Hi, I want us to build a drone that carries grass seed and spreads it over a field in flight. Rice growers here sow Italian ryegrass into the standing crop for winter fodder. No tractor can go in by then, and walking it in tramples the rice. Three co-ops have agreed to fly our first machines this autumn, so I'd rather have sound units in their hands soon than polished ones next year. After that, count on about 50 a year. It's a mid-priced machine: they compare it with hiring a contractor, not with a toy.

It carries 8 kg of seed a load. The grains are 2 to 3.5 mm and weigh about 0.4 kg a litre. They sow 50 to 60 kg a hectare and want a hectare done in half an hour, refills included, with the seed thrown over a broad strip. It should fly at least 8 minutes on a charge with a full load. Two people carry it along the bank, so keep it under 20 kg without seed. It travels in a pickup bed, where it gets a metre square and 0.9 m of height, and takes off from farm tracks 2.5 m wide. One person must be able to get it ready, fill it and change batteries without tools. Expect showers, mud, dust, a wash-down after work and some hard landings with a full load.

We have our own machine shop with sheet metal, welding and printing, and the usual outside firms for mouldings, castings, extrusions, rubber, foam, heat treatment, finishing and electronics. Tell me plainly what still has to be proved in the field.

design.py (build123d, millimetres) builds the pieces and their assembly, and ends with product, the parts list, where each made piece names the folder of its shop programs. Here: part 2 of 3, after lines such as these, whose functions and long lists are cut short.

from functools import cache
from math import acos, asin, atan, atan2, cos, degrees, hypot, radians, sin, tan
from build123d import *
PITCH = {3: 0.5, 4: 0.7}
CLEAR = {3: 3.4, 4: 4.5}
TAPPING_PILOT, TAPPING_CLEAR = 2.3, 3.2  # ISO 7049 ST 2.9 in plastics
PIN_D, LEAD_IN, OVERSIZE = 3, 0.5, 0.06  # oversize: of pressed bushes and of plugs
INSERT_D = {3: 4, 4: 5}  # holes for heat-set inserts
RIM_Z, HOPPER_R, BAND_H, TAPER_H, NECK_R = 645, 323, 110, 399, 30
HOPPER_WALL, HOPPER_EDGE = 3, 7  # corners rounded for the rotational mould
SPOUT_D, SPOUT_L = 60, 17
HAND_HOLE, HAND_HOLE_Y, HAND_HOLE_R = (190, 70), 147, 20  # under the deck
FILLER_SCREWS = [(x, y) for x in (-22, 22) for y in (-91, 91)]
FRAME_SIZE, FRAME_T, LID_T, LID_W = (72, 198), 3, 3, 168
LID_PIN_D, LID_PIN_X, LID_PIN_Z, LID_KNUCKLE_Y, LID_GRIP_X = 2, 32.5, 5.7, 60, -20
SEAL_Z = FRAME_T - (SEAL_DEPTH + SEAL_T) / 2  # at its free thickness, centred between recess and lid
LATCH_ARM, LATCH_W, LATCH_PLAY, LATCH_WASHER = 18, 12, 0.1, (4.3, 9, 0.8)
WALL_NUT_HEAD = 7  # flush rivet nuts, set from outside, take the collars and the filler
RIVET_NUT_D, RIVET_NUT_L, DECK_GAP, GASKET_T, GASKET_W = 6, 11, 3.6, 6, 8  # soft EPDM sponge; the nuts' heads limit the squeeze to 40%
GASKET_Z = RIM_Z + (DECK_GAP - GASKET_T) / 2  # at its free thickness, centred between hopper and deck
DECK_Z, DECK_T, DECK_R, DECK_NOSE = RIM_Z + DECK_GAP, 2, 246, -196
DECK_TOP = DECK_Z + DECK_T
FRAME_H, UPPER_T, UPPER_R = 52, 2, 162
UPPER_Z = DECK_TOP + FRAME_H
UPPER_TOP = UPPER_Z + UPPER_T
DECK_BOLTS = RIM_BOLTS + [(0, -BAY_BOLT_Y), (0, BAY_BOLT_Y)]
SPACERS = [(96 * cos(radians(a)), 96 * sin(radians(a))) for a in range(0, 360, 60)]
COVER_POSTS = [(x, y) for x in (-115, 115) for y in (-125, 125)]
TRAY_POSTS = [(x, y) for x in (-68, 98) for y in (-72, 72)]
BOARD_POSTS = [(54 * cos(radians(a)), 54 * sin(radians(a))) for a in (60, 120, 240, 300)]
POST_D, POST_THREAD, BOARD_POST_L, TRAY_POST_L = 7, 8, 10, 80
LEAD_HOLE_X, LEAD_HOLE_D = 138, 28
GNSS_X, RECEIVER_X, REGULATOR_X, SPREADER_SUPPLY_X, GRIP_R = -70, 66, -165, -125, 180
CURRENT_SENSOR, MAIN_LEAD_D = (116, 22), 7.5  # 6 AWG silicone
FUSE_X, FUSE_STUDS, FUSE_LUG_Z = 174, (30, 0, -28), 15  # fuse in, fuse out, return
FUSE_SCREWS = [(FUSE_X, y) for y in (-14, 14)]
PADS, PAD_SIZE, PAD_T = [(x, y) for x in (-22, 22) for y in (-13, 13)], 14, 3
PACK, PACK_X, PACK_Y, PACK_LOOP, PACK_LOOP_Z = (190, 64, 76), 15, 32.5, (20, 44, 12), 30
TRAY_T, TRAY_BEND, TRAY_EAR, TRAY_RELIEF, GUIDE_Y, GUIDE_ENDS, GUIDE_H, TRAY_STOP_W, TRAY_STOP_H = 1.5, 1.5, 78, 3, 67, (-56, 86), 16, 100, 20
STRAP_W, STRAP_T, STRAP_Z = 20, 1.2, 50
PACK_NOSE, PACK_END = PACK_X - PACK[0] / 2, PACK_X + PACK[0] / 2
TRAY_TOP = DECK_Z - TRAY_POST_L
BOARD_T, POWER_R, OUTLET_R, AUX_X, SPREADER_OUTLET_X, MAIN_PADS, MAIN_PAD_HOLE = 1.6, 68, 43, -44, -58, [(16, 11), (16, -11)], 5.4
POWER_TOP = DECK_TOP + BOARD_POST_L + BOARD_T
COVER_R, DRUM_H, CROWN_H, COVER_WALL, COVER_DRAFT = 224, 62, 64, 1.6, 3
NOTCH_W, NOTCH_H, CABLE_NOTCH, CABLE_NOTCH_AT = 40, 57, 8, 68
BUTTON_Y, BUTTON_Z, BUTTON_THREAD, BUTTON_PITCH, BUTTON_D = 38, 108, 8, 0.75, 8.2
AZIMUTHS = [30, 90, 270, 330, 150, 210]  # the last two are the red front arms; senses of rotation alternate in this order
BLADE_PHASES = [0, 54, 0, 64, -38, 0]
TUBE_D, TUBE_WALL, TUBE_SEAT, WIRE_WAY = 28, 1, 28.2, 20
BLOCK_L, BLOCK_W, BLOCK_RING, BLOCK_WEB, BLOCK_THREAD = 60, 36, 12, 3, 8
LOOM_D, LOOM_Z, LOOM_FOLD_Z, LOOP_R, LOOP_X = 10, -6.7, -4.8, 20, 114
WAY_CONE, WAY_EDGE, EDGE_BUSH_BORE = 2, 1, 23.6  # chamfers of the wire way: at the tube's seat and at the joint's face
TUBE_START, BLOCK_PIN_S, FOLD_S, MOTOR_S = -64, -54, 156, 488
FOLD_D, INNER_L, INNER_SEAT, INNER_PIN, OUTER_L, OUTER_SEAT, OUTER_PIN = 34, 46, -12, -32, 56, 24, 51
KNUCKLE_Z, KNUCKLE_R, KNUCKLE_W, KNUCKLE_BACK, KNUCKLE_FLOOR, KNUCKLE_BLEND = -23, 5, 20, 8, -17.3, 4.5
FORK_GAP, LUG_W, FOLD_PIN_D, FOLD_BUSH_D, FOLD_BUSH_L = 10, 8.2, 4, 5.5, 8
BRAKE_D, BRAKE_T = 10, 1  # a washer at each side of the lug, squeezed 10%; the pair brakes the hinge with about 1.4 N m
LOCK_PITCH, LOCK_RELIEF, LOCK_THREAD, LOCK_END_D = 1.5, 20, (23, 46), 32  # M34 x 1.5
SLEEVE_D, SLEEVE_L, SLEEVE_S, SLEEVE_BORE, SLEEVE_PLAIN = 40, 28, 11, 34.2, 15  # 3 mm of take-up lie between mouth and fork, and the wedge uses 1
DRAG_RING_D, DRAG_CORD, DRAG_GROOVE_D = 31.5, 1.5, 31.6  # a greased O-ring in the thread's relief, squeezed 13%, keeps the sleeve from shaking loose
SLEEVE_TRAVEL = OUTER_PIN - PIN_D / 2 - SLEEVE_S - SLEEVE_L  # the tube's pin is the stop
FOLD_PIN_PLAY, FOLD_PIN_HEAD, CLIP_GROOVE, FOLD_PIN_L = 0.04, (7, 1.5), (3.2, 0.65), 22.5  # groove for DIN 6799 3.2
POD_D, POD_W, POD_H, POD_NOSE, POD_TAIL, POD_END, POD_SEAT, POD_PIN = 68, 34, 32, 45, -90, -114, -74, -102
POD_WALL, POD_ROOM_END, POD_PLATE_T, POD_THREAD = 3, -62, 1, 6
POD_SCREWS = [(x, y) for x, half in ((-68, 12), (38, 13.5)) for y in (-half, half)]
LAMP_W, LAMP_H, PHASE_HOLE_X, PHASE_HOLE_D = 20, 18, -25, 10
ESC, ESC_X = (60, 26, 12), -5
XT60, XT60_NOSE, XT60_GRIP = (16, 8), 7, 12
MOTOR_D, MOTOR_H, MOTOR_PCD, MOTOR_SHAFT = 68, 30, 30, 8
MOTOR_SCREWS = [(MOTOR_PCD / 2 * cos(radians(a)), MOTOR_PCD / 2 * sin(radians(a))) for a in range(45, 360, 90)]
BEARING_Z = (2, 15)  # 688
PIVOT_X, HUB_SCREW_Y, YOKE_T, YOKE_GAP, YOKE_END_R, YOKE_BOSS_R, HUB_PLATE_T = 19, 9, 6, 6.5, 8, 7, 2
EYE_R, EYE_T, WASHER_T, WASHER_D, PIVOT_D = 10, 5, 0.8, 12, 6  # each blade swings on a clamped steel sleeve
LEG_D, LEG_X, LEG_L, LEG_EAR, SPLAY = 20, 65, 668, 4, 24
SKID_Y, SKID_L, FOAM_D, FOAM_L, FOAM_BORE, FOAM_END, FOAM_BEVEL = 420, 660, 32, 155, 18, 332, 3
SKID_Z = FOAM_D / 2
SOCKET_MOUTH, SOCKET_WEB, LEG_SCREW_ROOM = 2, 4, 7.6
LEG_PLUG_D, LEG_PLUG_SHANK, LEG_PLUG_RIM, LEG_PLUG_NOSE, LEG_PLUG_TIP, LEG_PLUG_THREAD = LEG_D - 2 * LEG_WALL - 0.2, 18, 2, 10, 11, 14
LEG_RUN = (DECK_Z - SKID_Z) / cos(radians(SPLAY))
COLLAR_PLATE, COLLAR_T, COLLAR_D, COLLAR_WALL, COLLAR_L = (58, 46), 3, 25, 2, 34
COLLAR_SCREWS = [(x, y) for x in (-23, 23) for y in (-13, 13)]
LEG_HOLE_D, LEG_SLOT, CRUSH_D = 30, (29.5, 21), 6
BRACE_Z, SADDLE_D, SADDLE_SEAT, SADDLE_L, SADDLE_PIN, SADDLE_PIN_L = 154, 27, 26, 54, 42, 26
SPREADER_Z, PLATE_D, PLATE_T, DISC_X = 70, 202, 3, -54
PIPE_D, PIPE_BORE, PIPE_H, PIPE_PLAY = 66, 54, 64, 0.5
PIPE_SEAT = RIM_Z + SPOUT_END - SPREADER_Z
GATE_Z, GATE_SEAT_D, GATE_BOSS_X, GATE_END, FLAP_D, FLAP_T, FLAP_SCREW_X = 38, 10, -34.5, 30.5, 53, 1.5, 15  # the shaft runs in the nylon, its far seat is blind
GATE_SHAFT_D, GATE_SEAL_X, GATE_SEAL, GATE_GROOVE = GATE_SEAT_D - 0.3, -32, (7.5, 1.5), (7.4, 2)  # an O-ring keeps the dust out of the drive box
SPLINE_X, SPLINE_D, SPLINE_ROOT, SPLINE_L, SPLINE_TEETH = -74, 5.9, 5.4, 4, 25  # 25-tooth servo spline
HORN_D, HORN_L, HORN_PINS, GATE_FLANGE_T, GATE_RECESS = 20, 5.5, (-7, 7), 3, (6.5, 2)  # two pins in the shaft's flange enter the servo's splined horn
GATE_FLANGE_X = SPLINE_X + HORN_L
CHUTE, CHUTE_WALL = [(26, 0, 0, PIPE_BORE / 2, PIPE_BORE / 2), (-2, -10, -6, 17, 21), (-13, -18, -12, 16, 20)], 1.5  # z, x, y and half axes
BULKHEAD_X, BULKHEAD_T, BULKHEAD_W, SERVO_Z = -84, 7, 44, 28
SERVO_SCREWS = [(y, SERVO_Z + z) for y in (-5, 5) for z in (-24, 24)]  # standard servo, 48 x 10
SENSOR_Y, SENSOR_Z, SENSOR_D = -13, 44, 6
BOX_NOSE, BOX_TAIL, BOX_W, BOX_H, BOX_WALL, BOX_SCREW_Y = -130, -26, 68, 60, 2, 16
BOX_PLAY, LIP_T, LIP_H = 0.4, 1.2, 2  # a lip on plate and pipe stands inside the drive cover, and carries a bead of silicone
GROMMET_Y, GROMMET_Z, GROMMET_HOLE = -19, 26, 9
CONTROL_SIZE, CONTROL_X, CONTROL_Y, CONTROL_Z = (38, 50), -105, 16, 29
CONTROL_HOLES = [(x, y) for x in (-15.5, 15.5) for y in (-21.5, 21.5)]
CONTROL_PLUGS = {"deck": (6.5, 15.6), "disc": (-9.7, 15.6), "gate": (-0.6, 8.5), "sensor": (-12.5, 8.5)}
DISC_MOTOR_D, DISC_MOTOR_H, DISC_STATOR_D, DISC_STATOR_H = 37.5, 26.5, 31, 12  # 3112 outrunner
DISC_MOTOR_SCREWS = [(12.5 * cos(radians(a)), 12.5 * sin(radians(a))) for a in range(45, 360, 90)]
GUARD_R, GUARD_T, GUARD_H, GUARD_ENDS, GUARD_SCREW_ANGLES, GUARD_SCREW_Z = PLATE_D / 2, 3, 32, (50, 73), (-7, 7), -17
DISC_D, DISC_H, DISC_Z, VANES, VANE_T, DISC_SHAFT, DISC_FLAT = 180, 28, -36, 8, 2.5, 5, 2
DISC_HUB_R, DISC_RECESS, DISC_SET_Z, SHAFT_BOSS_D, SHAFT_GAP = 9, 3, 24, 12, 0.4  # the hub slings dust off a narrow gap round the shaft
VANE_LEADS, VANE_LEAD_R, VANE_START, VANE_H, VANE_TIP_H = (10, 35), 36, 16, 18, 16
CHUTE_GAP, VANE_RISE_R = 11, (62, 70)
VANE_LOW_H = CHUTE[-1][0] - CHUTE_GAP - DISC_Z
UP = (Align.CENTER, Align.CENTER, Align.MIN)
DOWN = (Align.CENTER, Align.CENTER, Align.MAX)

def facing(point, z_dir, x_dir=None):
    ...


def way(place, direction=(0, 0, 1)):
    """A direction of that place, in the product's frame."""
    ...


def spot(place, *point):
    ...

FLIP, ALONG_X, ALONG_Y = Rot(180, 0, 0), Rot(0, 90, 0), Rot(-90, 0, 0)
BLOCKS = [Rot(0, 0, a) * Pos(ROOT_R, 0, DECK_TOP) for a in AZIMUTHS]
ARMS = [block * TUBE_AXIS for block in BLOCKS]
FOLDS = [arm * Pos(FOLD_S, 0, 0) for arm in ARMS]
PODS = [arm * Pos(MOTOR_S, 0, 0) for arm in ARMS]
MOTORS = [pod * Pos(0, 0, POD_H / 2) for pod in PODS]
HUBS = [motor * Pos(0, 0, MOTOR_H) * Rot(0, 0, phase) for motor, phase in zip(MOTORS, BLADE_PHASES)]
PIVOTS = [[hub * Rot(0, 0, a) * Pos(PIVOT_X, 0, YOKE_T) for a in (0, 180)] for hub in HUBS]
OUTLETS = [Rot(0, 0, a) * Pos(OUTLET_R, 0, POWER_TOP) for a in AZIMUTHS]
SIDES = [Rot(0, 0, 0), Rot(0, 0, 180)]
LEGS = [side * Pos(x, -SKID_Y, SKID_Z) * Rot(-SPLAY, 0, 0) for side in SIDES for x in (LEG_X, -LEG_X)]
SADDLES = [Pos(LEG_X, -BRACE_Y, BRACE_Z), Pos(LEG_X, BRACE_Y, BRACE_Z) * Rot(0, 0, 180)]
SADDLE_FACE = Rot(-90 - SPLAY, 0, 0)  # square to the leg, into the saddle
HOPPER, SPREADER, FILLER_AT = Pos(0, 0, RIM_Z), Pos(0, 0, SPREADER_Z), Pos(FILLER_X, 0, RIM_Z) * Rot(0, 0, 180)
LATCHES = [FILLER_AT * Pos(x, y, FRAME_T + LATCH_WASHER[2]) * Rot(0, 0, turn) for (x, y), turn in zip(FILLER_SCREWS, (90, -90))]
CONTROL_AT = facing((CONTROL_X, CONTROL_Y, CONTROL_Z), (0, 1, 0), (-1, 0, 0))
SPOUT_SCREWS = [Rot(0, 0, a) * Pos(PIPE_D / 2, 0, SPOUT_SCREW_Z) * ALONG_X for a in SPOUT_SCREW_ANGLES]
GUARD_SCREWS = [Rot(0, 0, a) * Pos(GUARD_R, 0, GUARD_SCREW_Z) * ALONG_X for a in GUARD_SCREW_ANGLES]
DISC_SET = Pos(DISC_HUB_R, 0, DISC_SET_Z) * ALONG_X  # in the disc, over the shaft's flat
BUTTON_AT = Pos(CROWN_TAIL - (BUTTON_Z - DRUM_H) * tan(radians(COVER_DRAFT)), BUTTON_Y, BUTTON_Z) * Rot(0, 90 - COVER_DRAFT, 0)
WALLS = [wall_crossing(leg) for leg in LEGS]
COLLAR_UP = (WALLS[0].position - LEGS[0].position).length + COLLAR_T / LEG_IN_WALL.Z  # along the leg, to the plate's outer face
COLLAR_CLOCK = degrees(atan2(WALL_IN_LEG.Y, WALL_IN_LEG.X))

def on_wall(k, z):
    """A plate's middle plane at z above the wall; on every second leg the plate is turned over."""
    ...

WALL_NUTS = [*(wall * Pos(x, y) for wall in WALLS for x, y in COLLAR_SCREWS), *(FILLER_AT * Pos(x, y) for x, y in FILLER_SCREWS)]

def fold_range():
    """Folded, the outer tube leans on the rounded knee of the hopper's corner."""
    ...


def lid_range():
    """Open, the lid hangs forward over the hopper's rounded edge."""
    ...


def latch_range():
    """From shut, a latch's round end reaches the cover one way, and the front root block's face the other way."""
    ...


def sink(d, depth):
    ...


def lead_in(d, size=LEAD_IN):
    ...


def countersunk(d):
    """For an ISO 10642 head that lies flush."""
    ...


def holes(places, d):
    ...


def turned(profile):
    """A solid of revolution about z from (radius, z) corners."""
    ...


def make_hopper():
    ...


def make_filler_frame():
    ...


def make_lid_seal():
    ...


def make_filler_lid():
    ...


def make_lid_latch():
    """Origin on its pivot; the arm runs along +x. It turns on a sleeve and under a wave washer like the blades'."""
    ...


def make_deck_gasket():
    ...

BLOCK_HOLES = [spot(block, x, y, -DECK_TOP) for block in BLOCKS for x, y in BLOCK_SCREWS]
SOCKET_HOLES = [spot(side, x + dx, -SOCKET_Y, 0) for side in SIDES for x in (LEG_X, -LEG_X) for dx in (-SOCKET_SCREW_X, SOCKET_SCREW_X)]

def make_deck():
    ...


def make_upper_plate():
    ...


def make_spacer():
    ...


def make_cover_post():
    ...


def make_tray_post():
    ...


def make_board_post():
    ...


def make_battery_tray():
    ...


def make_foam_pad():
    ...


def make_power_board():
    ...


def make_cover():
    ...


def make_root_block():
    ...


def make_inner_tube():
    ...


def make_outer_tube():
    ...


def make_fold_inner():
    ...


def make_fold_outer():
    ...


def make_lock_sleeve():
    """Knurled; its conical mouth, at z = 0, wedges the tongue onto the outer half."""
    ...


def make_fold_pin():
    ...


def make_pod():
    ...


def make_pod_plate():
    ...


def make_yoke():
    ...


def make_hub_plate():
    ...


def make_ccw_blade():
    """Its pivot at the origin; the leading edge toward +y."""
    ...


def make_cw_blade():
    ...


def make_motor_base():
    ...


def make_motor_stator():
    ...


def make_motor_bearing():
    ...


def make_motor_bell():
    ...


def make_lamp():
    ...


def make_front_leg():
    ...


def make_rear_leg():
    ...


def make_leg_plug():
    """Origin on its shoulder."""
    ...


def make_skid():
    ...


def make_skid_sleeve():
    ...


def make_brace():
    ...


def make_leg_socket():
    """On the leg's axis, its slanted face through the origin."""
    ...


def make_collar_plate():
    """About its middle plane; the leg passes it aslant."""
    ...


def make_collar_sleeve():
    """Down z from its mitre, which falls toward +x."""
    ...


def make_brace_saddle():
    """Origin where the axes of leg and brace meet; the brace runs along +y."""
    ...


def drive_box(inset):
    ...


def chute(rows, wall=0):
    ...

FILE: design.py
def make_spreader_body():
    with BuildPart() as body:
        add(drive_box(BOX_WALL + BOX_PLAY))
        add(drive_box(BOX_WALL + BOX_PLAY + LIP_T), mode=Mode.SUBTRACT)
        with BuildSketch(Plane.XY.offset(LIP_H)):
            Circle(-2 * BOX_NOSE)
            Circle(PIPE_D / 2 + LIP_H, mode=Mode.SUBTRACT)
        extrude(amount=BOX_H, mode=Mode.SUBTRACT)
        with Locations((DISC_X, 0, 0)):
            Cylinder(PLATE_D / 2, PLATE_T, align=DOWN)
            Cylinder(SHAFT_BOSS_D / 2, -DISC_Z - DISC_H - LEAD_IN, align=DOWN)
        Cylinder(PIPE_D / 2, PIPE_H, align=UP)
        add(chute(CHUTE[1:], CHUTE_WALL))
        add(chute(CHUTE), mode=Mode.SUBTRACT)
        with Locations(Pos(GATE_BOSS_X, 0, GATE_Z) * ALONG_X):
            Cylinder(GATE_SEAT_D / 2 + 3, -GATE_BOSS_X, align=UP)
        with Locations((BULKHEAD_X, 0, 0)):
            Box(BULKHEAD_T, BULKHEAD_W, BOX_H - BOX_WALL, align=(Align.MIN, Align.CENTER, Align.MIN))
        with Locations((BULKHEAD_X, CONTROL_Y - 5, 0)):
            Box(CONTROL_SIZE[0] + 2, 2, CONTROL_Z + CONTROL_SIZE[1] / 2, align=(Align.MAX, Align.MIN, Align.MIN))
        with Locations(*[CONTROL_AT * Pos(x, y) for x, y in CONTROL_HOLES]):
            Cylinder(2.75, 4, align=DOWN)
            sink(1.8, 6)
        with BuildSketch(Plane.XY.offset(-PLATE_T)):  # lug for the guard
            with Locations((DISC_X, 0)):
                Circle(GUARD_R - GUARD_T)
                Circle(DISC_D / 2 + 1.5, mode=Mode.SUBTRACT)
            Rectangle(PLATE_D, 36, align=(Align.MIN, Align.CENTER), mode=Mode.INTERSECT)
        extrude(amount=GUARD_SCREW_Z - 2)
        with Locations(*[Pos(DISC_X, 0, 0) * place for place in GUARD_SCREWS]):
            sink(TAPPING_PILOT, 10)
        with Locations((0, 0, PIPE_H)):
            sink(PIPE_BORE, PIPE_H - CHUTE[0][0])
            sink(SPOUT_D + PIPE_PLAY, PIPE_H - PIPE_SEAT)
            lead_in(SPOUT_D + PIPE_PLAY)
        with Locations(*SPOUT_SCREWS):
            sink(CLEAR[3], 4)
            countersunk(3)
        with Locations(Pos(GATE_BOSS_X, 0, GATE_Z) * Rot(0, -90, 0)):
            sink(GATE_SEAT_D, GATE_END + 0.5 - GATE_BOSS_X)
            lead_in(GATE_SEAT_D)
        with Locations(Pos(0, SENSOR_Y, SENSOR_Z) * ALONG_X):
            sink(SENSOR_D + 0.2, PIPE_D / 2)
        with Locations((BULKHEAD_X, 0, SERVO_Z)):
            Box(2 * BULKHEAD_T, 20.8, 41.2, mode=Mode.SUBTRACT)
        with Locations(*[Pos(BULKHEAD_X + BULKHEAD_T, y, z) * ALONG_X for y, z in SERVO_SCREWS]):
            sink(TAPPING_PILOT, BULKHEAD_T)
        with Locations(*[(BULKHEAD_X + BULKHEAD_T / 2, side * BOX_SCREW_Y, BOX_H - BOX_WALL) for side in (-1, 1)]):
            sink(TAPPING_PILOT, 9)
        with Locations((DISC_X, 0, 0)):
            sink(DISC_SHAFT + 2, PLATE_T / 2)
            sink(DISC_SHAFT + 2 * SHAFT_GAP, -DISC_Z)
            with Locations(*DISC_MOTOR_SCREWS):
                sink(CLEAR[3], PLATE_T)
    return body.part


def make_drive_cover():
    with BuildPart() as cover:
        add(drive_box(0))
        add(drive_box(BOX_WALL), mode=Mode.SUBTRACT)
        Hole(PIPE_D / 2 + BOX_PLAY, 2 * BOX_H)
        with Locations(*[(BULKHEAD_X + BULKHEAD_T / 2, side * BOX_SCREW_Y, BOX_H) for side in (-1, 1)]):
            sink(TAPPING_CLEAR, BOX_WALL)
        with Locations(Pos(BOX_NOSE + BOX_WALL, GROMMET_Y, GROMMET_Z) * ALONG_X):
            sink(GROMMET_HOLE, BOX_WALL)
    return cover.part


def make_guard():
    """On the disc's axis; it keeps the seed off the tail and the brace."""
    top, bottom = -PLATE_T, -PLATE_T - GUARD_H
    with BuildPart() as guard:
        with BuildSketch(Plane.XY.offset(top)):
            Circle(GUARD_R)
            Circle(GUARD_R - GUARD_T, mode=Mode.SUBTRACT)
        extrude(amount=-GUARD_H)
        with BuildSketch(Plane.XZ):
            Polygon((GUARD_R * cos(radians(GUARD_ENDS[1])), bottom), (GUARD_R + 1, bottom), (GUARD_R + 1, top), (GUARD_R * cos(radians(GUARD_ENDS[0])), top), align=None)
        extrude(amount=GUARD_R + 1, both=True, mode=Mode.INTERSECT)
        with Locations(*GUARD_SCREWS):
            Hole(TAPPING_CLEAR / 2, 2 * GUARD_T)
    return guard.part


def vane(lead):
    """It crosses the x axis at VANE_LEAD_R, and its tip leads the radius there by that angle."""
    aside = VANE_LEAD_R * sin(radians(lead))
    foot, crest, tip = [(r ** 2 - aside ** 2) ** 0.5 for r in (*VANE_RISE_R, DISC_D / 2 - 1)]
    with BuildPart() as part:
        with BuildSketch(Plane(Rot(0, 0, -lead) * Plane.XZ.offset(-aside).location)) as side:
            Polygon((VANE_START, 1), (tip, 1), (tip, VANE_TIP_H), (crest, VANE_H), (foot, VANE_LOW_H), (VANE_START, VANE_LOW_H), align=None)
            fillet([v for v in side.vertices() if v.Y > 1], 4)
        extrude(amount=VANE_T / 2, both=True)
    return part.part


def make_disc():
    r = DISC_D / 2
    with BuildPart() as disc:
        add(turned([(0, 0), (r, 0), (r, 2.5), (16, 5), (DISC_HUB_R, 12), (DISC_HUB_R, DISC_H), (0, DISC_H)]))
        for k, lead in enumerate(VANE_LEADS):
            with PolarLocations(0, VANES // 2, k * 360 / VANES):
                add(vane(lead))
        with BuildSketch():
            Circle(DISC_SHAFT / 2 + 0.1)
            split(bisect_by=Plane.YZ.offset(DISC_FLAT + 0.1), keep=Keep.BOTTOM)
        extrude(amount=DISC_H, mode=Mode.SUBTRACT)
        with Locations(FLIP):
            sink(9, DISC_RECESS)
        with Locations(DISC_SET):
            sink(INSERT_D[3], 4)
            sink(CLEAR[3], DISC_HUB_R)
    return disc.part


def make_flap():
    with BuildPart() as flap:
        with BuildSketch():
            Circle(FLAP_D / 2)
            holes([(-FLAP_SCREW_X, 0), (FLAP_SCREW_X, 0)], CLEAR[3])
        extrude(amount=FLAP_T)
    return flap.part


GATE_FLAT_L = FLAP_D + 0.4


def make_gate_shaft():
    r, flange, shoulder, (groove_d, groove_w) = GATE_SHAFT_D / 2, HORN_D / 2, GATE_FLANGE_X + GATE_FLANGE_T, GATE_GROOVE
    with BuildPart() as shaft:
        with BuildSketch(Plane.XY):
            Polygon((GATE_FLANGE_X, 0), (GATE_END, 0), (GATE_END, r - LEAD_IN), (GATE_END - LEAD_IN, r), (shoulder, r), (shoulder, flange), (GATE_FLANGE_X, flange), align=None)
            with Locations((GATE_SEAL_X, groove_d / 2)):
                Rectangle(groove_w, r, align=(Align.CENTER, Align.MIN), mode=Mode.SUBTRACT)
        revolve(axis=Axis.X)
        with Locations((0, 0, -FLAP_T / 2)):
            Box(GATE_FLAT_L, HORN_D, HORN_D, align=UP, mode=Mode.SUBTRACT)
        with Locations((-FLAP_SCREW_X, 0), (FLAP_SCREW_X, 0)):
            Hole(1.5)
        with Locations(Pos(GATE_FLANGE_X, 0, 0) * Rot(0, -90, 0)):
            sink(*GATE_RECESS)  # for the head of the horn's screw
            with Locations(*[(0, y) for y in HORN_PINS]):
                sink(PIN_D, GATE_FLANGE_T)
    return shaft.part


def make_spreader_board():
    with BuildPart() as board:
        with BuildSketch():
            Rectangle(*CONTROL_SIZE)
            holes(CONTROL_HOLES, 2.4)
        extrude(amount=BOARD_T)
    return board.part


def make_servo_case():
    """Origin on the output's axis in the face that bears on the bulkhead."""
    with BuildPart() as case:
        with Locations((BULKHEAD_T, 0, SERVO_Z - GATE_Z)):
            Box(37, 20, 40.4, align=(Align.MAX, Align.CENTER, Align.CENTER))
        with Locations((0, 0, SERVO_Z - GATE_Z)):
            Box(2.5, 19, 54, align=(Align.MAX, Align.CENTER, Align.CENTER))
        with Locations(ALONG_X):
            Cylinder(7, SPLINE_X - BULKHEAD_X - 0.5, align=UP)
        with Locations(Pos(SPLINE_X - BULKHEAD_X, 0, 0) * ALONG_X):
            sink(SPLINE_D + 0.06, 8)
        with Locations(*[Pos(0, y, z - GATE_Z) * ALONG_X for y, z in SERVO_SCREWS]):
            sink(3.6, 2.5)
    return case.part


def spline():
    with BuildSketch() as teeth:
        Polygon(*[tuple(spot(Rot(0, 0, 180 * k / SPLINE_TEETH), (SPLINE_D, SPLINE_ROOT)[k % 2] / 2, 0, 0))[:2] for k in range(2 * SPLINE_TEETH)], align=None)
    return teeth.sketch


def make_servo_output():
    with BuildPart() as output:
        Cylinder(SPLINE_D / 2, 8, align=DOWN)
        extrude(spline(), amount=SPLINE_L)
        with Locations((0, 0, SPLINE_L)):
            sink(3, 6)
    return output.part


def make_servo_horn():
    with BuildPart() as horn:
        add(turned([(1.6, 0.3), (4.5, 0.3), (4.5, 2), (HORN_D / 2, 2), (HORN_D / 2, HORN_L), (1.6, HORN_L)]))
        extrude(spline(), amount=SPLINE_L, mode=Mode.SUBTRACT)
        with Locations(*[(0, y) for y in HORN_PINS]):
            Hole(PIN_D / 2 + 0.05)
    return horn.part


def make_disc_motor_base():
    r, stator, top = DISC_MOTOR_D / 2, DISC_STATOR_D / 2, 8 + DISC_STATOR_H
    with BuildPart() as base:
        add(turned([(2.53, 0), (r, 0), (r, 5), (5, 5), (5, 8), (stator, 8), (stator, top), (5, top), (5, top + 2), (2.53, top + 2)]))
        with Locations(*DISC_MOTOR_SCREWS):
            Hole(1.5, 5)
    return base.part


def make_disc_motor_bell():
    s, end = DISC_SHAFT / 2, DISC_Z + DISC_RECESS
    r, h, bore, hub = DISC_MOTOR_D / 2, DISC_MOTOR_H, DISC_STATOR_D / 2 + 0.5, DISC_STATOR_H + 10.1
    with BuildPart() as bell:
        add(turned([(0, end), (s, end), (s, -1), (3.2, -1), (3.2, -0.1), (s, -0.1), (s, hub), (5, hub), (5, h - 3), (bore, h - 3), (bore, 6), (r, 6), (r, h - 2), (r - 2, h), (0, h)]))
        with Locations((DISC_FLAT, 0, DISC_Z + DISC_H)):
            Box(2, DISC_SHAFT, DISC_H, align=(Align.MIN, Align.CENTER, Align.MAX), mode=Mode.SUBTRACT)
        with Locations(Pos(0, 0, end) * FLIP):
            sink(3, 9)
    return bell.part


# Bought units and standard parts

def unit(length, width, height, corner=2):
    """A potted or cased unit that stands on z = 0."""
    with BuildPart() as case:
        with BuildSketch():
            RectangleRounded(length, width, corner)
        extrude(amount=height)
        chamfer(case.edges().group_by(Axis.Z)[-1], min(corner / 2, 1))
    return case.part


def make_flight_controller():
    with BuildPart() as case:
        add(unit(64, 44, 18, 4))
        with Locations((-26, 0, 18), (26, 0, 18)):  # the two rows of sockets
            Box(7, 34, 3, align=DOWN, mode=Mode.SUBTRACT)
    return case.part


def make_radio_receiver():
    with BuildPart() as receiver:
        add(unit(40, 24, 12))
        with Locations(*[facing((19, side * 8, 7), (1, side, 0.6)) for side in (-1, 1)]):  # two aerials at right angles
            Cylinder(1, 60, align=UP)
    return receiver.part


def make_gnss():
    return turned([(0, -6), (1.5, -6), (1.5, 0), (25, 0), (25, 9), (21, 13), (0, 14)])


def make_battery():
    with BuildPart() as pack:
        add(unit(*PACK, POST_D / 2))
        chamfer(pack.edges().group_by(Axis.Z)[0], 1)
        with BuildSketch(Plane.XY.offset(PACK_LOOP_Z)):  # webbing loop to pull it by
            with Locations((PACK[0] / 2, 0)):
                RectangleRounded(2 * PACK_LOOP[0], PACK_LOOP[1], 10)
                RectangleRounded(2 * PACK_LOOP[0] - 3, PACK_LOOP[1] - 3, 8.5, mode=Mode.SUBTRACT)
        extrude(amount=PACK_LOOP[2])
    return pack.part


def make_strap():
    """It stays on the rear posts by its eyes, and closes across the packs' ends."""
    r, eyes = POST_D / 2, TRAY_POSTS[2:]
    corners = [(PACK_END - r, side * (PACK_Y + PACK[1] / 2 - r)) for side in (1, -1)]
    with BuildSketch() as taut:
        Polygon(*eyes[::-1], *corners[::-1], align=None)
        offset(amount=r)
    with BuildPart() as strap:
        with BuildSketch():
            offset(taut.sketch, amount=STRAP_T)
            add(taut.sketch, mode=Mode.SUBTRACT)
            split(bisect_by=Plane.YZ.offset(eyes[0][0]))
            with Locations(*eyes):
                Circle(r + STRAP_T)
            holes(eyes, POST_D)
        extrude(amount=STRAP_W)
    return strap.part


def keyed(width, height, inset):
    with BuildSketch(Plane.YZ) as section:
        Rectangle(width - 2 * inset, height - 2 * inset)
        chamfer(section.vertices().group_by(Axis.X)[0], height / 5)
    return section.sketch


def plug(width, height, length, nose=0, mouth=0):
    """A keyed plug along x from 0: with a nose behind it, or with a mouth at its far end."""
    with BuildPart() as body:
        extrude(keyed(width, height, 0), amount=length)
        if nose:
            extrude(keyed(width, height, 0.8 - OVERSIZE / 2), amount=-nose)
        if mouth:
            extrude(Pos(length, 0, 0) * keyed(width, height, 0.8), amount=-mouth, mode=Mode.SUBTRACT)
    return body.part


ESC_INLET = Pos(-ESC[0] / 2, 0, ESC[2] / 2) * Rot(0, 0, 180)


def make_speed_controller():
    with BuildPart() as case:
        add(unit(*ESC, 4))
        extrude(ESC_INLET * keyed(*XT60, 0.8), amount=-XT60_NOSE, mode=Mode.SUBTRACT)
    return case.part


def make_current_sensor():
    with BuildPart() as case:
        add(unit(14, 26, 28))
        with Locations(Pos(0, 0, FUSE_LUG_Z) * ALONG_X):
            Hole(5)
    return case.part


def make_edge_bush():
    """Origin in the tube's mouth."""
    r, bore = TUBE_D / 2 - TUBE_WALL + OVERSIZE / 2, EDGE_BUSH_BORE / 2
    with BuildPart() as bush:
        add(turned([(bore, -2), (TUBE_D / 2, -2), (TUBE_D / 2, 0), (r, 0), (r, 6), (r - 0.4, 6), (bore, 4)]))
        fillet(bush.edges().group_by(Axis.Z)[0].sort_by(SortBy.LENGTH)[0], 1.8)
    return bush.part


def make_arming_button():
    r = BUTTON_THREAD / 2
    return turned([(0, -16), (3, -16), (3, -10), (r, -10), (r, 0), (5.5, 0), (5.2, 1.2), (3, 1.2), (3, 2.5), (0, 3)])


def make_button_nut():
    with BuildPart() as nut:
        with BuildSketch():
            RegularPolygon(5, 6, major_radius=False, rotation=30)
            Circle(BUTTON_THREAD / 2, mode=Mode.SUBTRACT)
        extrude(amount=2)
    return nut.part


def make_fuse_block():
    """Three M5 studs take the main leads' lugs; the fuse bridges the first two."""
    with BuildPart() as block:
        add(unit(24, 80, 12, 4))
        with Locations((0, sum(FUSE_STUDS[:2]) / 2, 12)):
            Box(12, 41, 1, align=UP)
            Box(12, 16, 6, align=UP)
        with Locations(*[(0, y, 12) for y in FUSE_STUDS]):
            Cylinder(4.5, 6, align=UP)
            Cylinder(2.5, 9, align=UP)
        with Locations(*[Pos(0, y, 0) * FLIP for _, y in FUSE_SCREWS]):
            sink(3, 6)
    return block.part


def grommet(bore, hole, wall):
    return turned([(bore / 2, -1.5), (hole / 2 + 2, -1.5), (hole / 2 + 2, 0), (hole / 2, 0), (hole / 2, wall), (hole / 2 + 2, wall), (hole / 2 + 2, wall + 1.5), (bore / 2, wall + 1.5)])


def make_cable_clamp():
    with BuildPart() as clamp:
        Box(16, 16, 2, align=UP)
        Box(8, 9, 9, align=UP)
        with Locations(Pos(0, 0, 5) * ALONG_X):
            Hole(2.5, 8)
    return clamp.part


def rivet_nut(*head):
    r = RIVET_NUT_D / 2
    return turned([*head, (r, -HOPPER_WALL), (4, -HOPPER_WALL), (4, -HOPPER_WALL - 1), (r, -HOPPER_WALL - 1), (r, -RIVET_NUT_L), (2, -RIVET_NUT_L)])


def make_rivet_nut():
    return rivet_nut((2, DECK_GAP), (5, DECK_GAP), (5, 0), (RIVET_NUT_D / 2, 0))


def make_wall_nut():
    return rivet_nut((2, 0), (WALL_NUT_HEAD / 2, 0), (RIVET_NUT_D / 2, (RIVET_NUT_D - WALL_NUT_HEAD) / 2))


def insert(d, length):
    return turned([(d / 2, 0), (d / 2, -length), (INSERT_D[d] / 2, -length), (INSERT_D[d] / 2, 0)])


def set_screw(length):
    return turned([(0, -length), (1.15, -length), (1.5, 0.35 - length), (1.5, 0), (0, 0)])


def o_ring(bore, cord):
    with BuildPart() as part:
        Torus((bore + cord) / 2, cord / 2)
    return part.part


def ring(bore, outside, length):
    return turned([(bore / 2, 0), (outside / 2, 0), (outside / 2, length), (bore / 2, length)])


def rod(d, length):
    return turned([(0, 0), (d / 2 - 0.2, 0), (d / 2, 0.2), (d / 2, length - 0.2), (d / 2 - 0.2, length), (0, length)])


def screw(d, length, head, key):
    with BuildPart() as part:
        add(turned([(0, -length), (0.39 * d, -length), (d / 2, 0.12 * d - length), (d / 2, 0), *head, (0, head[-1][1])]))
        with BuildSketch(Plane.XY.offset(head[-1][1])):
            RegularPolygon(key / 2, 6, major_radius=False)
        extrude(amount=-0.35 * d, mode=Mode.SUBTRACT)
    return part.part


def button_screw(d, length):
    return screw(d, length, [(0.95 * d, 0), (0.95 * d, 0.08 * d), (0.86 * d, 0.22 * d), (0.42 * d, 0.55 * d)], {3: 2, 4: 2.5}[d])


def cap_screw(d, length):
    head = 0.875 * d
    return screw(d, length, [(head, 0), (head, 0.9 * d), (0.9 * head, d)], d - 1)


def countersunk_screw(d, length):
    with BuildPart() as part:
        add(turned([(0, -length), (0.4 * d, -length), (d / 2, 0.1 * d - length), (d / 2, -0.62 * d), (1.12 * d, 0), (0, 0)]))
        with BuildSketch():
            RegularPolygon(d / 3, 6, major_radius=False)
        extrude(amount=-0.4 * d, mode=Mode.SUBTRACT)
    return part.part


def tapping_screw(d, length):
    with BuildPart() as part:
        add(turned([(0, -length), (0.1 * d, -length), (d / 2, 0.8 * d - length), (d / 2, 0), (0.95 * d, 0), (0.95 * d, 0.48 * d), (0.62 * d, 0.83 * d), (0, 0.83 * d)]))
        with Locations(Pos(0, 0, 0.83 * d), Pos(0, 0, 0.83 * d) * Rot(0, 0, 90)):
            Box(d, 0.2 * d, 0.4 * d, align=DOWN, mode=Mode.SUBTRACT)
    return part.part


def make_e_clip():
    with BuildPart() as clip:
        with BuildSketch():
            Circle(3.5)
            Circle(CLIP_GROOVE[0] / 2, mode=Mode.SUBTRACT)
            Rectangle(4, 2.7, align=(Align.MIN, Align.CENTER), mode=Mode.SUBTRACT)
        extrude(amount=0.6)
    return clip.part


# Plugs that hang on their leads
BATTERY_PLUGS = [Pos(178, 60, 605) * Rot(0, 24, 0), Pos(150, 26, 604) * Rot(0, 52, 0)]
MAIN_PLUG, PLUG_HALF = (28, 13), 26
INLINE_PLUG = Rot(0, 0, 300) * Pos(292, -8, 632) * Rot(0, 0, -90) * Rot(0, -26, 0)
ALARM = Pos(181, 30, 503) * Rot(0, 62, 34)
BALANCE_PLUGS = [Pos(197, 30, 488) * Rot(0, 76, 0), Pos(199, 30, 440) * Rot(0, 90, 0)]

if __name__ == "__main__":
    m3x6, m4x8, tapping = button_screw(3, 6), button_screw(4, 8), tapping_screw(2.9, 9.5)
    root_block, fold_inner, fold_outer, lock_sleeve = make_root_block(), make_fold_inner(), make_fold_outer(), make_lock_sleeve()
    spacer, ccw_blade, cw_blade, xt60 = make_spacer(), make_ccw_blade(), make_cw_blade(), plug(*XT60, XT60_GRIP, nose=XT60_NOSE)

    def copies(shape, places):
        return [place * shape for place in places]

    def at(points, z, turn=Location()):
        return [Pos(tuple(point)[0], tuple(point)[1], z) * turn for point in points]

    def across(frames, s, length):
        return [frame * Pos(s, -length / 2, 0) * ALONG_Y for frame in frames]

    gate, disc_axis, left_rear = SPREADER * Pos(0, 0, GATE_Z), SPREADER * Pos(DISC_X, 0, 0), Rot(0, 0, 300)
    disc_hub, button = disc_axis * Pos(0, 0, DISC_Z) * Rot(0, 0, 180), Pos(0, 0, DECK_TOP) * BUTTON_AT
    saddle_screws = [saddle * SADDLE_FACE * FLIP for saddle in SADDLES]
    controllers = [pod * Pos(ESC_X, 0, -POD_H / 2) for pod in PODS]
    pivots = [pivot for pair in PIVOTS for pivot in pair]
    assembly = Compound(children=[
        HOPPER * make_hopper(),  # Hopper-1
        *copies(make_rivet_nut(), at(DECK_BOLTS, RIM_Z)),  # Rivet nut
        *copies(make_wall_nut(), WALL_NUTS),  # Wall nut
        *copies(make_deck_gasket(), at([(0, -HAND_HOLE_Y), (0, HAND_HOLE_Y)], GASKET_Z)),  # Deck gasket
        FILLER_AT * make_filler_frame(),  # Filler frame-1
        FILLER_AT * make_filler_lid(),  # Filler lid-1
        FILLER_AT * Pos(0, 0, SEAL_Z) * make_lid_seal(),  # Lid seal-1
        *copies(button_screw(4, 12), [FILLER_AT * place for place in at(FILLER_SCREWS[2:], FRAME_T)]),  # Filler screw
        *copies(rod(LID_PIN_D, 18), [FILLER_AT * Pos(LID_PIN_X, side * LID_KNUCKLE_Y - 9, LID_PIN_Z) * ALONG_Y for side in (-1, 1)]),  # Lid pin
        *copies(make_lid_latch(), LATCHES),  # Lid latch
        *copies(ring(*LATCH_WASHER), [latch * Pos(0, 0, z) for z in (-LATCH_WASHER[2], YOKE_GAP) for latch in LATCHES]),  # Latch washer
        *copies(button_screw(4, 20), [latch * Pos(0, 0, YOKE_GAP + LATCH_WASHER[2]) for latch in LATCHES]),  # Latch screw
        Pos(0, 0, DECK_Z) * make_deck(),  # Deck-1
        *copies(button_screw(4, 16), at(DECK_BOLTS, DECK_TOP)),  # Deck screw

        Pos(LEAD_HOLE_X, 0, DECK_Z) * grommet(LEAD_HOLE_D - 4, LEAD_HOLE_D, DECK_T),  # Deck grommet-1
        Pos(0, 0, UPPER_Z) * make_upper_plate(),  # Upper plate-1
        *copies(spacer, at(SPACERS, DECK_TOP) + at([(GNSS_X, 0)], UPPER_TOP)),  # Spacer
        *copies(make_cover_post(), at(COVER_POSTS, DECK_TOP)),  # Cover post
        *copies(make_board_post(), at(BOARD_POSTS, DECK_TOP)),  # Board post
        *copies(make_tray_post(), at(TRAY_POSTS, TRAY_TOP)),  # Tray post
        *copies(m3x6, at(SPACERS + COVER_POSTS + BOARD_POSTS, DECK_Z, FLIP) + at([(GNSS_X, 0)], UPPER_Z, FLIP)),  # Post foot screw
        *copies(m3x6, at(SPACERS, UPPER_TOP)),  # Spacer screw
        *copies(button_screw(3, 8), at(TRAY_POSTS, DECK_TOP) + at(TRAY_POSTS, TRAY_TOP - TRAY_T, FLIP)),  # Tray screw
        Pos(0, 0, TRAY_TOP - TRAY_T) * make_battery_tray(),  # Battery tray-1
        *copies(make_battery(), at([(PACK_X, -PACK_Y), (PACK_X, PACK_Y)], TRAY_TOP)),  # Battery
        Pos(0, 0, TRAY_TOP + STRAP_Z) * make_strap(),  # Battery strap-1
        *copies(plug(*MAIN_PLUG, PLUG_HALF, nose=10), [place * Pos(PLUG_HALF, 0, 0) * Rot(0, 180, 0) for place in BATTERY_PLUGS]),  # Harness plug
        *copies(plug(*MAIN_PLUG, PLUG_HALF, mouth=10), [place * Pos(2 * PLUG_HALF, 0, 0) * Rot(0, 180, 0) for place in BATTERY_PLUGS]),  # Battery socket
        ALARM * unit(22, 24, 10),  # Cell alarm-1
        *copies(plug(18, 9, 26), BALANCE_PLUGS),  # Balance plug
        INLINE_PLUG * ALONG_X * turned([(0, 0), (4, 0), (6.5, 14), (6.5, 22), (7.5, 22), (7.5, 36), (6.5, 36), (6.5, 44), (4, 58), (0, 58)]),  # Inline plug-1
        Pos(0, 0, POWER_TOP - BOARD_T) * make_power_board(),  # Power board-1
        *copies(m3x6, at(BOARD_POSTS, POWER_TOP)),  # Board screw
        *copies(plug(*XT60, 17, mouth=XT60_NOSE), [outlet * Pos(0, 0, 4) for outlet in OUTLETS]),  # Arm socket
        *copies(xt60, [outlet * Pos(17, 0, 4) for outlet in OUTLETS] + [controller * ESC_INLET for controller in controllers]),  # Arm plug
        Pos(REGULATOR_X, 0, DECK_TOP) * unit(22, 44, 12),  # Regulator-1
        Pos(SPREADER_SUPPLY_X, 0, DECK_TOP) * unit(30, 60, 14),  # Spreader supply-1
        Pos(*CURRENT_SENSOR, DECK_TOP) * make_current_sensor(),  # Current sensor-1
        left_rear * Pos(GRIP_R, CABLE_NOTCH_AT, DECK_TOP) * make_cable_clamp(),  # Cable clamp-1
        Pos(FUSE_X, 0, DECK_TOP) * make_fuse_block(),  # Main fuse-1
        *copies(m3x6, at(FUSE_SCREWS, DECK_Z, FLIP)),  # Fuse screw
        *copies(make_foam_pad(), at(PADS, UPPER_TOP)),  # Foam pad
        Pos(0, 0, UPPER_TOP + PAD_T) * make_flight_controller(),  # Flight controller-1
        Pos(GNSS_X, 0, UPPER_TOP + FRAME_H) * make_gnss(),  # Satellite receiver-1
        Pos(RECEIVER_X, 0, UPPER_TOP) * make_radio_receiver(),  # Radio receiver-1
        Pos(0, 0, DECK_TOP) * make_cover(),  # Cover-1
        *copies(button_screw(3, 8), at(COVER_POSTS, DECK_TOP + DRUM_H)),  # Cover screw
        button * make_arming_button(),  # Arming button-1
        button * Pos(0, 0, -COVER_WALL) * FLIP * make_button_nut(),  # Button nut-1
        *copies(root_block, BLOCKS[:4]),  # Root block
        *copies(root_block, BLOCKS[4:]),  # Front root block
        *copies(m4x8, at(BLOCK_HOLES, DECK_Z, FLIP) + at(BLOCK_HOLES, UPPER_TOP)),  # Block screw
        *copies(make_inner_tube(), [arm * Pos(TUBE_START, 0, 0) * ALONG_X for arm in ARMS]),  # Inner tube
        *copies(make_edge_bush(), [arm * Pos(TUBE_START, 0, 0) * ALONG_X for arm in ARMS]),  # Edge bush
        *copies(ring(1.8, PIN_D, BLOCK_W), across(ARMS, BLOCK_PIN_S, BLOCK_W) + across(FOLDS, OUTER_PIN, BLOCK_W)),  # Long pin
        *copies(ring(1.8, PIN_D, POD_H), across(FOLDS, INNER_PIN, POD_H) + across(PODS, POD_PIN, POD_H)),  # Tube pin
        *copies(fold_inner, FOLDS[:4]),  # Fold inner
        *copies(fold_inner, FOLDS[4:]),  # Front fold inner
        *copies(fold_outer, FOLDS[:4]),  # Fold outer
        *copies(fold_outer, FOLDS[4:]),  # Front fold outer
        *copies(lock_sleeve, [fold * Pos(SLEEVE_S, 0, 0) * ALONG_X for fold in FOLDS[:4]]),  # Lock sleeve
        *copies(lock_sleeve, [fold * Pos(SLEEVE_S, 0, 0) * ALONG_X for fold in FOLDS[4:]]),  # Front lock sleeve
        *copies(ring(FOLD_PIN_D, FOLD_BUSH_D + OVERSIZE, FOLD_BUSH_L), [fold * Pos(0, -FOLD_BUSH_L / 2, KNUCKLE_Z) * ALONG_Y for fold in FOLDS]),  # Fold bush
        *copies(ring(FOLD_PIN_D + 0.2, BRAKE_D, BRAKE_T), [fold * side * Pos(0, LUG_W / 2, KNUCKLE_Z) * ALONG_Y for fold in FOLDS for side in SIDES]),  # Friction washer
        *copies(o_ring(DRAG_RING_D, DRAG_CORD), [fold * Pos((LOCK_RELIEF + LOCK_THREAD[0]) / 2, 0, 0) * ALONG_X for fold in FOLDS]),  # Drag ring
        *copies(make_fold_pin(), [fold * Pos(0, -KNUCKLE_W / 2, KNUCKLE_Z) * ALONG_Y for fold in FOLDS]),  # Fold pin
        *copies(make_e_clip(), [fold * Pos(0, KNUCKLE_W / 2 + 0.12, KNUCKLE_Z) * ALONG_Y * Rot(0, 0, -90) for fold in FOLDS]),  # Fold clip
        *copies(make_outer_tube(), [fold * Pos(OUTER_SEAT, 0, 0) * ALONG_X for fold in FOLDS]),  # Outer tube
        *copies(make_pod(), PODS),  # Pod
        *copies(make_pod_plate(), [pod * Pos(0, 0, -POD_H / 2 - POD_PLATE_T) for pod in PODS]),  # Pod plate
        *copies(m3x6, [pod * place for pod in PODS for place in at(POD_SCREWS, -POD_H / 2 - POD_PLATE_T, FLIP)]),  # Pod screw
        *copies(make_speed_controller(), controllers),  # Speed controller
        *copies(make_lamp(), PODS),  # Lamp
        *copies(make_motor_base(), MOTORS),  # Motor base
        *copies(make_motor_stator(), MOTORS),  # Motor stator
        *copies(make_motor_bearing(), [motor * Pos(0, 0, z) for motor in MOTORS for z in BEARING_Z]),  # Motor bearing
        *copies(make_motor_bell(), [hub * Pos(0, 0, -MOTOR_H) for hub in HUBS]),  # Motor bell
        *copies(cap_screw(4, 8), [motor * place for motor in MOTORS for place in at(MOTOR_SCREWS, -POD_WALL, FLIP)]),  # Motor screw
        *copies(make_yoke(), HUBS),  # Yoke
        *copies(make_hub_plate(), [hub * Pos(0, 0, YOKE_T + YOKE_GAP) for hub in HUBS]),  # Hub plate
        *copies(button_screw(3, 20), [hub * Pos(0, y, YOKE_T + YOKE_GAP + HUB_PLATE_T) for hub in HUBS for y in (-HUB_SCREW_Y, HUB_SCREW_Y)]),  # Hub screw
        *copies(button_screw(4, 14), [pivot * Pos(0, 0, YOKE_GAP + HUB_PLATE_T) for pivot in pivots]),  # Pivot screw
        *copies(ring(4.1, PIVOT_D, YOKE_GAP), pivots + LATCHES),  # Pivot sleeve
        *copies(ring(PIVOT_D + 0.2, WASHER_D, WASHER_T), pivots),  # Blade washer
        *copies(ring(PIVOT_D + 0.2, WASHER_D, YOKE_GAP - WASHER_T - EYE_T), [pivot * Pos(0, 0, WASHER_T + EYE_T) for pivot in pivots + LATCHES]),  # Wave washer
        *copies(ccw_blade, [pivot * Pos(0, 0, WASHER_T + EYE_T / 2) for pair in PIVOTS[0::2] for pivot in pair]),  # CCW blade
        *copies(cw_blade, [pivot * Pos(0, 0, WASHER_T + EYE_T / 2) for pair in PIVOTS[1::2] for pivot in pair]),  # CW blade
        *copies(make_rear_leg(), LEGS[0::3]),  # Rear leg
        *copies(make_front_leg(), LEGS[1:3]),  # Front leg
        *copies(make_leg_plug(), [leg * Pos(0, 0, LEG_L) for leg in LEGS]),  # Leg plug
        *copies(make_skid(), [side * Pos(-SKID_L / 2, -SKID_Y, SKID_Z) * ALONG_X for side in SIDES]),  # Skid
        *copies(make_skid_sleeve(), [side * Pos(x, -SKID_Y, SKID_Z) * ALONG_X for side in SIDES for x in (FOAM_END - FOAM_L, -FOAM_END)]),  # Skid sleeve
        *copies(make_leg_socket(), [leg * Pos(0, 0, LEG_RUN) for leg in LEGS]),  # Leg socket
        *copies(m4x8, at(SOCKET_HOLES, DECK_TOP)),  # Socket screw
        *copies(cap_screw(4, 16), [leg * Pos(0, 0, LEG_L + LEG_PLUG_NOSE + SOCKET_WEB) for leg in LEGS]),  # Leg screw
        *copies(make_collar_plate(), [on_wall(k, COLLAR_T / 2) for k in range(4)]),  # Collar plate
        *copies(make_collar_sleeve(), [leg * Pos(0, 0, COLLAR_UP) * Rot(0, 0, (COLLAR_CLOCK + 180, -COLLAR_CLOCK)[k % 2]) for k, leg in enumerate(LEGS)]),  # Collar sleeve
        *copies(button_screw(4, 12), [wall * place for wall in WALLS for place in at(COLLAR_SCREWS, COLLAR_T)]),  # Collar screw
        SADDLES[0] * Pos(0, SADDLE_SEAT, 0) * ALONG_Y * make_brace(),  # Brace-1
        *copies(make_brace_saddle(), SADDLES),  # Brace saddle
        *copies(insert(4, 8), [place * Pos(0, 0, -LEG_D / 2) for place in saddle_screws]),  # Saddle insert
        *copies(ring(4.2, CRUSH_D, LEG_D), [place * Pos(0, 0, -LEG_D / 2) for place in saddle_screws]),  # Crush sleeve
        *copies(button_screw(4, 25), [place * Pos(0, 0, LEG_D / 2) for place in saddle_screws]),  # Saddle screw
        *copies(ring(1.8, PIN_D, SADDLE_PIN_L), [saddle * Pos(0, SADDLE_PIN, -SADDLE_PIN_L / 2) for saddle in SADDLES]),  # Brace pin
        SPREADER * make_spreader_body(),  # Spreader body-1
        *copies(insert(3, HOPPER_WALL), [SPREADER * place * Pos(0, 0, (SPOUT_D - PIPE_D) / 2) for place in SPOUT_SCREWS]),  # Spout insert
        *copies(countersunk_screw(3, 6), [SPREADER * place for place in SPOUT_SCREWS]),  # Spout screw
        SPREADER * make_drive_cover(),  # Drive cover-1
        *copies(tapping, [SPREADER * Pos(BULKHEAD_X + BULKHEAD_T / 2, side * BOX_SCREW_Y, BOX_H) for side in (-1, 1)]),  # Drive cover screw
        SPREADER * Pos(BOX_NOSE, GROMMET_Y, GROMMET_Z) * ALONG_X * grommet(5, GROMMET_HOLE, BOX_WALL),  # Drive grommet-1
        disc_axis * make_guard(),  # Guard-1
        *copies(tapping, [disc_axis * place for place in GUARD_SCREWS]),  # Guard screw
        disc_axis * make_disc_motor_base(),  # Disc motor base-1
        disc_hub * Pos(0, 0, -DISC_Z) * make_disc_motor_bell(),  # Disc motor bell-1
        *copies(m3x6, [disc_axis * place for place in at(DISC_MOTOR_SCREWS, -PLATE_T, FLIP)]),  # Disc motor screw
        disc_hub * make_disc(),  # Disc-1
        disc_hub * DISC_SET * insert(3, 4),  # Disc insert-1
        disc_hub * DISC_SET * Pos(0, 0, DISC_FLAT + 6 - DISC_HUB_R) * set_screw(6),  # Disc set screw-1
        disc_hub * Pos(0, 0, DISC_RECESS - 0.5) * ring(3.2, 7, 0.5),  # Disc washer-1
        disc_hub * Pos(0, 0, DISC_RECESS - 0.5) * FLIP * button_screw(3, 8),  # Disc screw-1
        gate * make_gate_shaft(),  # Gate shaft-1
        gate * Pos(0, 0, -FLAP_T / 2) * make_flap(),  # Flap-1
        *copies(button_screw(3, 5), [gate * Pos(x, 0, FLAP_T / 2) for x in (-FLAP_SCREW_X, FLAP_SCREW_X)]),  # Flap screw
        gate * Pos(GATE_SEAL_X, 0, 0) * ALONG_X * o_ring(*GATE_SEAL),  # Gate seal-1
        *copies(ring(1.8, PIN_D, 2 * GATE_FLANGE_T), [gate * Pos(GATE_FLANGE_X - GATE_FLANGE_T, y, 0) * ALONG_X for y in HORN_PINS]),  # Gate pin
        gate * Pos(SPLINE_X, 0, 0) * ALONG_X * make_servo_horn(),  # Servo horn-1
        gate * Pos(GATE_FLANGE_X, 0, 0) * ALONG_X * m3x6,  # Horn screw-1
        gate * Pos(BULKHEAD_X, 0, 0) * make_servo_case(),  # Servo case-1
        gate * Pos(SPLINE_X, 0, 0) * ALONG_X * make_servo_output(),  # Servo output-1
        *copies(tapping, [SPREADER * Pos(BULKHEAD_X - 2.5, y, z) * Rot(0, -90, 0) for y, z in SERVO_SCREWS]),  # Servo screw
        SPREADER * Pos(-40, SENSOR_Y, SENSOR_Z) * ALONG_X * rod(SENSOR_D, 15),  # Seed sensor-1
        SPREADER * CONTROL_AT * make_spreader_board(),  # Spreader board-1
        *copies(tapping_screw(2.2, 6.5), [SPREADER * CONTROL_AT * place for place in at(CONTROL_HOLES, BOARD_T)]),  # Spreader board screw
        SPREADER * Pos(-104, -21, 0) * unit(30, 16, 6),  # Disc controller-1
    ])

    def named(piece, first, count=1):
        return [f"{piece}-{first + i + 1}" for i in range(count)]

    def of_arm(piece, k, count=1):
        return named(piece, k * count, count)

    def handed(piece, k):
        """The front arms' fittings are red."""
        return f"{piece}-{k + 1}" if k < 4 else f"Front {piece.lower()}-{k - 3}"

    def blade(k, i):
        return f"{('CCW', 'CW')[k % 2]} blade-{k // 2 * 2 + i + 1}"

    def xyz(vector):
        return [round(v, 4) for v in vector]

    def put(names, direction=(0, 0, 1), travel=30):
        return {"put": [names] if isinstance(names, str) else names, "from": xyz(direction), "travel": travel}

    def made(folder, material, finish, **more):
        return {"folder": folder, "material": material, "finish": finish, **more}

    def bought(name, finish, material, grams, **more):
        return {"bought": name, "finish": finish, "material": material, "grams": grams, **more}

    def thread(male, d, start, end, pitch=None):
        return {"male": male, "d": d, "pitch": pitch or PITCH[d], "from": list(start), "to": list(end)}

    def cable(d, finish, *stops):
        """A stop is (body, place, point, direction), the last two in that place."""
        return {"d": d, "finish": finish, "through": [[body, xyz(spot(place, *point)), xyz(way(place, direction).normalized())] for body, place, point, direction in stops]}

    X, Y, Z, HERE = Vector(1, 0, 0), Vector(0, 1, 0), Vector(0, 0, 1), Location()
    ALU, BLACK, RED, GREY, WHITE = "aluminium 6061-T6", "#1b1b1d anodised", "#c8202a anodised", "#3a3b3e anodised", "#f2eff0 plastic"
    HARD_ALU = "aluminium 7075-T6"
    MOTOR, DISC_MOTOR = "brushless outrunner motor 6012 for 12S packs, 170 rpm/V, 40 A", "brushless outrunner motor 3112 with long flatted shaft, 80 rpm/V, 24 V, 1.3 A, 2.5 A peak"
    SERVO = "sealed metal-geared servo 40 x 20, 5 V 2.5 A, 1.8 N m, with JST XH plug"
    arms = range(6)
    fold_threads = {"threads": [thread(True, FOLD_D, (LOCK_THREAD[0], 0, 0), (LOCK_THREAD[1], 0, 0), LOCK_PITCH)]}
    sleeve_threads = {"threads": [thread(False, FOLD_D, (0, 0, SLEEVE_PLAIN), (0, 0, SLEEVE_L), LOCK_PITCH)]}
    UNLOCKED = 360 * SLEEVE_TRAVEL / LOCK_PITCH
    FOLDED, LID_OPEN = round(fold_range(), 1), round(lid_range() - 0.1, 1)
    LATCH_RANGE = [round(end + play, 1) for end, play in zip(latch_range(), (0.2, -0.2))]

    def arm_steps(k):
        out, side, up = way(ARMS[k], X), way(ARMS[k], Y), way(ARMS[k])
        return [
            {"group": f"pod {k + 1}", "steps": [
                put(of_arm("Pod", k)), put(of_arm("Motor base", k) + of_arm("Motor stator", k) + of_arm("Motor bearing", k, 2) + of_arm("Motor bell", k), up),
                put(of_arm("Motor screw", k, 4), -up, 45), put(of_arm("Lamp", k), -up), put(of_arm("Speed controller", k), -up), put(named("Arm plug", 6 + k), -out, 9),
                put(of_arm("Pod plate", k), -up), put(of_arm("Pod screw", k, 4), -up)]},
            {"group": f"outer arm {k + 1}", "steps": [
                put(handed("Fold outer", k)), put(of_arm("Drag ring", k), out, 50), put(of_arm("Outer tube", k), out, 50), put(handed("Lock sleeve", k), out, 300), put(named("Long pin", 6 + k), side, 40),
                put(f"@pod {k + 1}", out, 60), put(named("Tube pin", 6 + k), side, 40)]},
            {"group": f"arm {k + 1}", "steps": [
                put(handed("Root block", k)), put(of_arm("Inner tube", k), out, 80), put(of_arm("Edge bush", k), -out, 10), put(of_arm("Long pin", k), side, 45), put(handed("Fold inner", k), out, 50), put(named("Tube pin", k), side, 40),
                put(of_arm("Fold bush", k), side), put(named("Friction washer", 2 * k), side), put(named("Friction washer", 2 * k + 1), -side),
                put(f"@outer arm {k + 1}", out, 40), put(of_arm("Fold pin", k), -side), put(of_arm("Fold clip", k), -up, 15)]}]

    def propeller_steps(k):
        up = way(ARMS[k])
        return [put(of_arm("Yoke", k), up), put(of_arm("Pivot sleeve", k, 2), up), put(of_arm("Blade washer", k, 2), up), put([blade(k, 0), blade(k, 1)], up), put(of_arm("Wave washer", k, 2), up),
                put(of_arm("Hub plate", k), up), put(of_arm("Hub screw", k, 2) + of_arm("Pivot screw", k, 2), up)]

    def leg_of(k):
        return f"{'Front' if k in (1, 2) else 'Rear'} leg-{k // 2 + 1}"

    def arm_cables(k):
        outer, arm, pod, outlet = f"outer arm {k + 1}", ARMS[k], PODS[k], OUTLETS[k]
        esc_top, window, side = ESC[2] - POD_H / 2, Rot(0, 0, AZIMUTHS[k]), 1 if AZIMUTHS[k] % 180 == 30 else -1

        def along_arm(y, z):
            return [(body, arm, (s, y, z + low), X) for body, s, low in (
                ("frame", TUBE_START - 4, LOOM_Z), ("frame", FOLD_S + INNER_PIN, LOOM_Z), ("frame", FOLD_S + INNER_SEAT, LOOM_FOLD_Z), (outer, FOLD_S + OUTER_SEAT, LOOM_FOLD_Z),
                (outer, FOLD_S + OUTER_PIN, LOOM_Z), (outer, MOTOR_S + POD_PIN, LOOM_Z), (outer, MOTOR_S + POD_SEAT, LOOM_FOLD_Z))]

        def loop(y, z, rise):
            """A full turn beside the arm's axis, which ends that much higher."""
            centre = LOOP_R + LOOM_D / 4
            return [("frame", window * Pos(LOOP_X, side * centre, z + rise * n / 4) * Rot(0, 0, side * 90 * n), (0, y - side * centre, 0), X) for n in range(5)]
        power = [cable(4.2, colour, ("frame", outlet, (17 + XT60_GRIP, 1.5 * y, 4), X), *loop(y, POWER_TOP + 4, 5), *along_arm(y, -1.3), (outer, controllers[k] * ESC_INLET, (XT60_GRIP, -1.5 * y, 0), -X))
                 for y, colour in ((2.2, "red rubber"), (-2.2, "black rubber"))]
        row = 26 if cos(radians(AZIMUTHS[k])) > 0.1 or AZIMUTHS[k] == 90 else -26
        signal = cable(2.5, "white rubber", ("frame", HERE, (row, 12 * sin(radians(AZIMUTHS[k])), UPPER_TOP + PAD_T + 15), Z), ("frame", window, (52, 0, UPPER_TOP + 36), X), ("frame", window, (84, 0, UPPER_Z), -Z),
                       *loop(0, POWER_TOP + 19, -4), *along_arm(0, 2.6), (outer, pod, (-46, 0, 4), X), (outer, pod, (ESC_X - ESC[0] / 2 + 3, 0, esc_top), -Z))
        braid = cable(LOOM_D, "black fabric", *along_arm(0, 0))
        # The phase and lamp leads lie in bows on the controller, so that it hangs clear of the pod with its plate while they are plugged
        phases = [cable(2.6, "black rubber", (outer, pod, (ESC_X + ESC[0] / 2 - 3, y, esc_top), (0, 0.5, 1)), (outer, pod, (-2, 1.2 * y + 17, 4), -X),
                        (outer, pod, (PHASE_HOLE_X, y, POD_H / 2), Z), (outer, pod, (PHASE_HOLE_X, y, POD_H / 2 + 8), Z)) for y in (-3.2, 0, 3.2)]
        lamp = cable(2, "black rubber", (outer, pod, (PHASE_HOLE_X, -8, esc_top), Z), (outer, pod, (0, -22, 4), X), (outer, pod, (POD_NOSE - 14, -5, -1), X))
        return [*power, signal, braid, *phases, lamp]

    def rotors(angle):
        """Each stops with its blades along the arm."""
        return {f"rotor {k + 1}": angle * (-1) ** k - BLADE_PHASES[k] for k in arms}

    def fixed(d, finish, *stops):
        return cable(d, finish, *[("frame", *stop) if len(stop) == 3 else ("frame", HERE, *stop) for stop in stops])

    def cores(colours, beside, socket, *stops):
        """Leads side by side in the spreader's drive box, up to a socket of its board."""
        if socket:
            stops += ((spot(CONTROL_AT, *CONTROL_PLUGS[socket], BOARD_T + 5), -Y),)
        shifts = [beside * 1.3 * (k - (len(colours) - 1) / 2) for k in range(len(colours))]
        return [fixed(1.3, f"{colour} rubber", *[(SPREADER, tuple(shift + point), direction) for point, direction in stops]) for colour, shift in zip(colours, shifts)]

    (plug_a, plug_b), controller_top = BATTERY_PLUGS, UPPER_TOP + PAD_T + 15
    fuse_in, fuse_out, return_stud = [(FUSE_X, y, DECK_TOP + FUSE_LUG_Z) for y in FUSE_STUDS]

    product = {
        "name": "Seed-spreading hexacopter", "yearly": 50, "balances": True,
        "pieces": {
            "Hopper": made("hopper", "HDPE", "#f1e6e8 plastic"),
            "Filler frame": made("filler_frame", "PA12", "black plastic"), "Filler lid": made("filler_lid", "PA12", "black plastic"),
            "Lid latch": made("lid_latch", "PA12", "black plastic"), "Lid seal": made("lid_seal", "foam", "black foam"),
            "Deck gasket": made("deck_gasket", "foam", "black foam"), "Foam pad": made("foam_pad", "foam", "black foam"),
            "Deck": made("deck", ALU, BLACK), "Upper plate": made("upper_plate", ALU, BLACK), "Battery tray": made("battery_tray", "aluminium 5052-H32", BLACK),
            "Spacer": made("spacer", ALU, RED), "Cover post": made("cover_post", ALU, RED), "Tray post": made("tray_post", ALU, RED), "Board post": made("board_post", ALU, RED),
            "Power board": made("power_board", "FR4", "green"), "Spreader board": made("spreader_board", "FR4", "green"),
            "Cover": made("cover", "ASA", "white plastic"),
            "Root block": made("root_block", ALU, BLACK), "Front root block": made("root_block", ALU, RED),
            "Inner tube": made("inner_tube", ALU, BLACK), "Outer tube": made("outer_tube", ALU, BLACK),
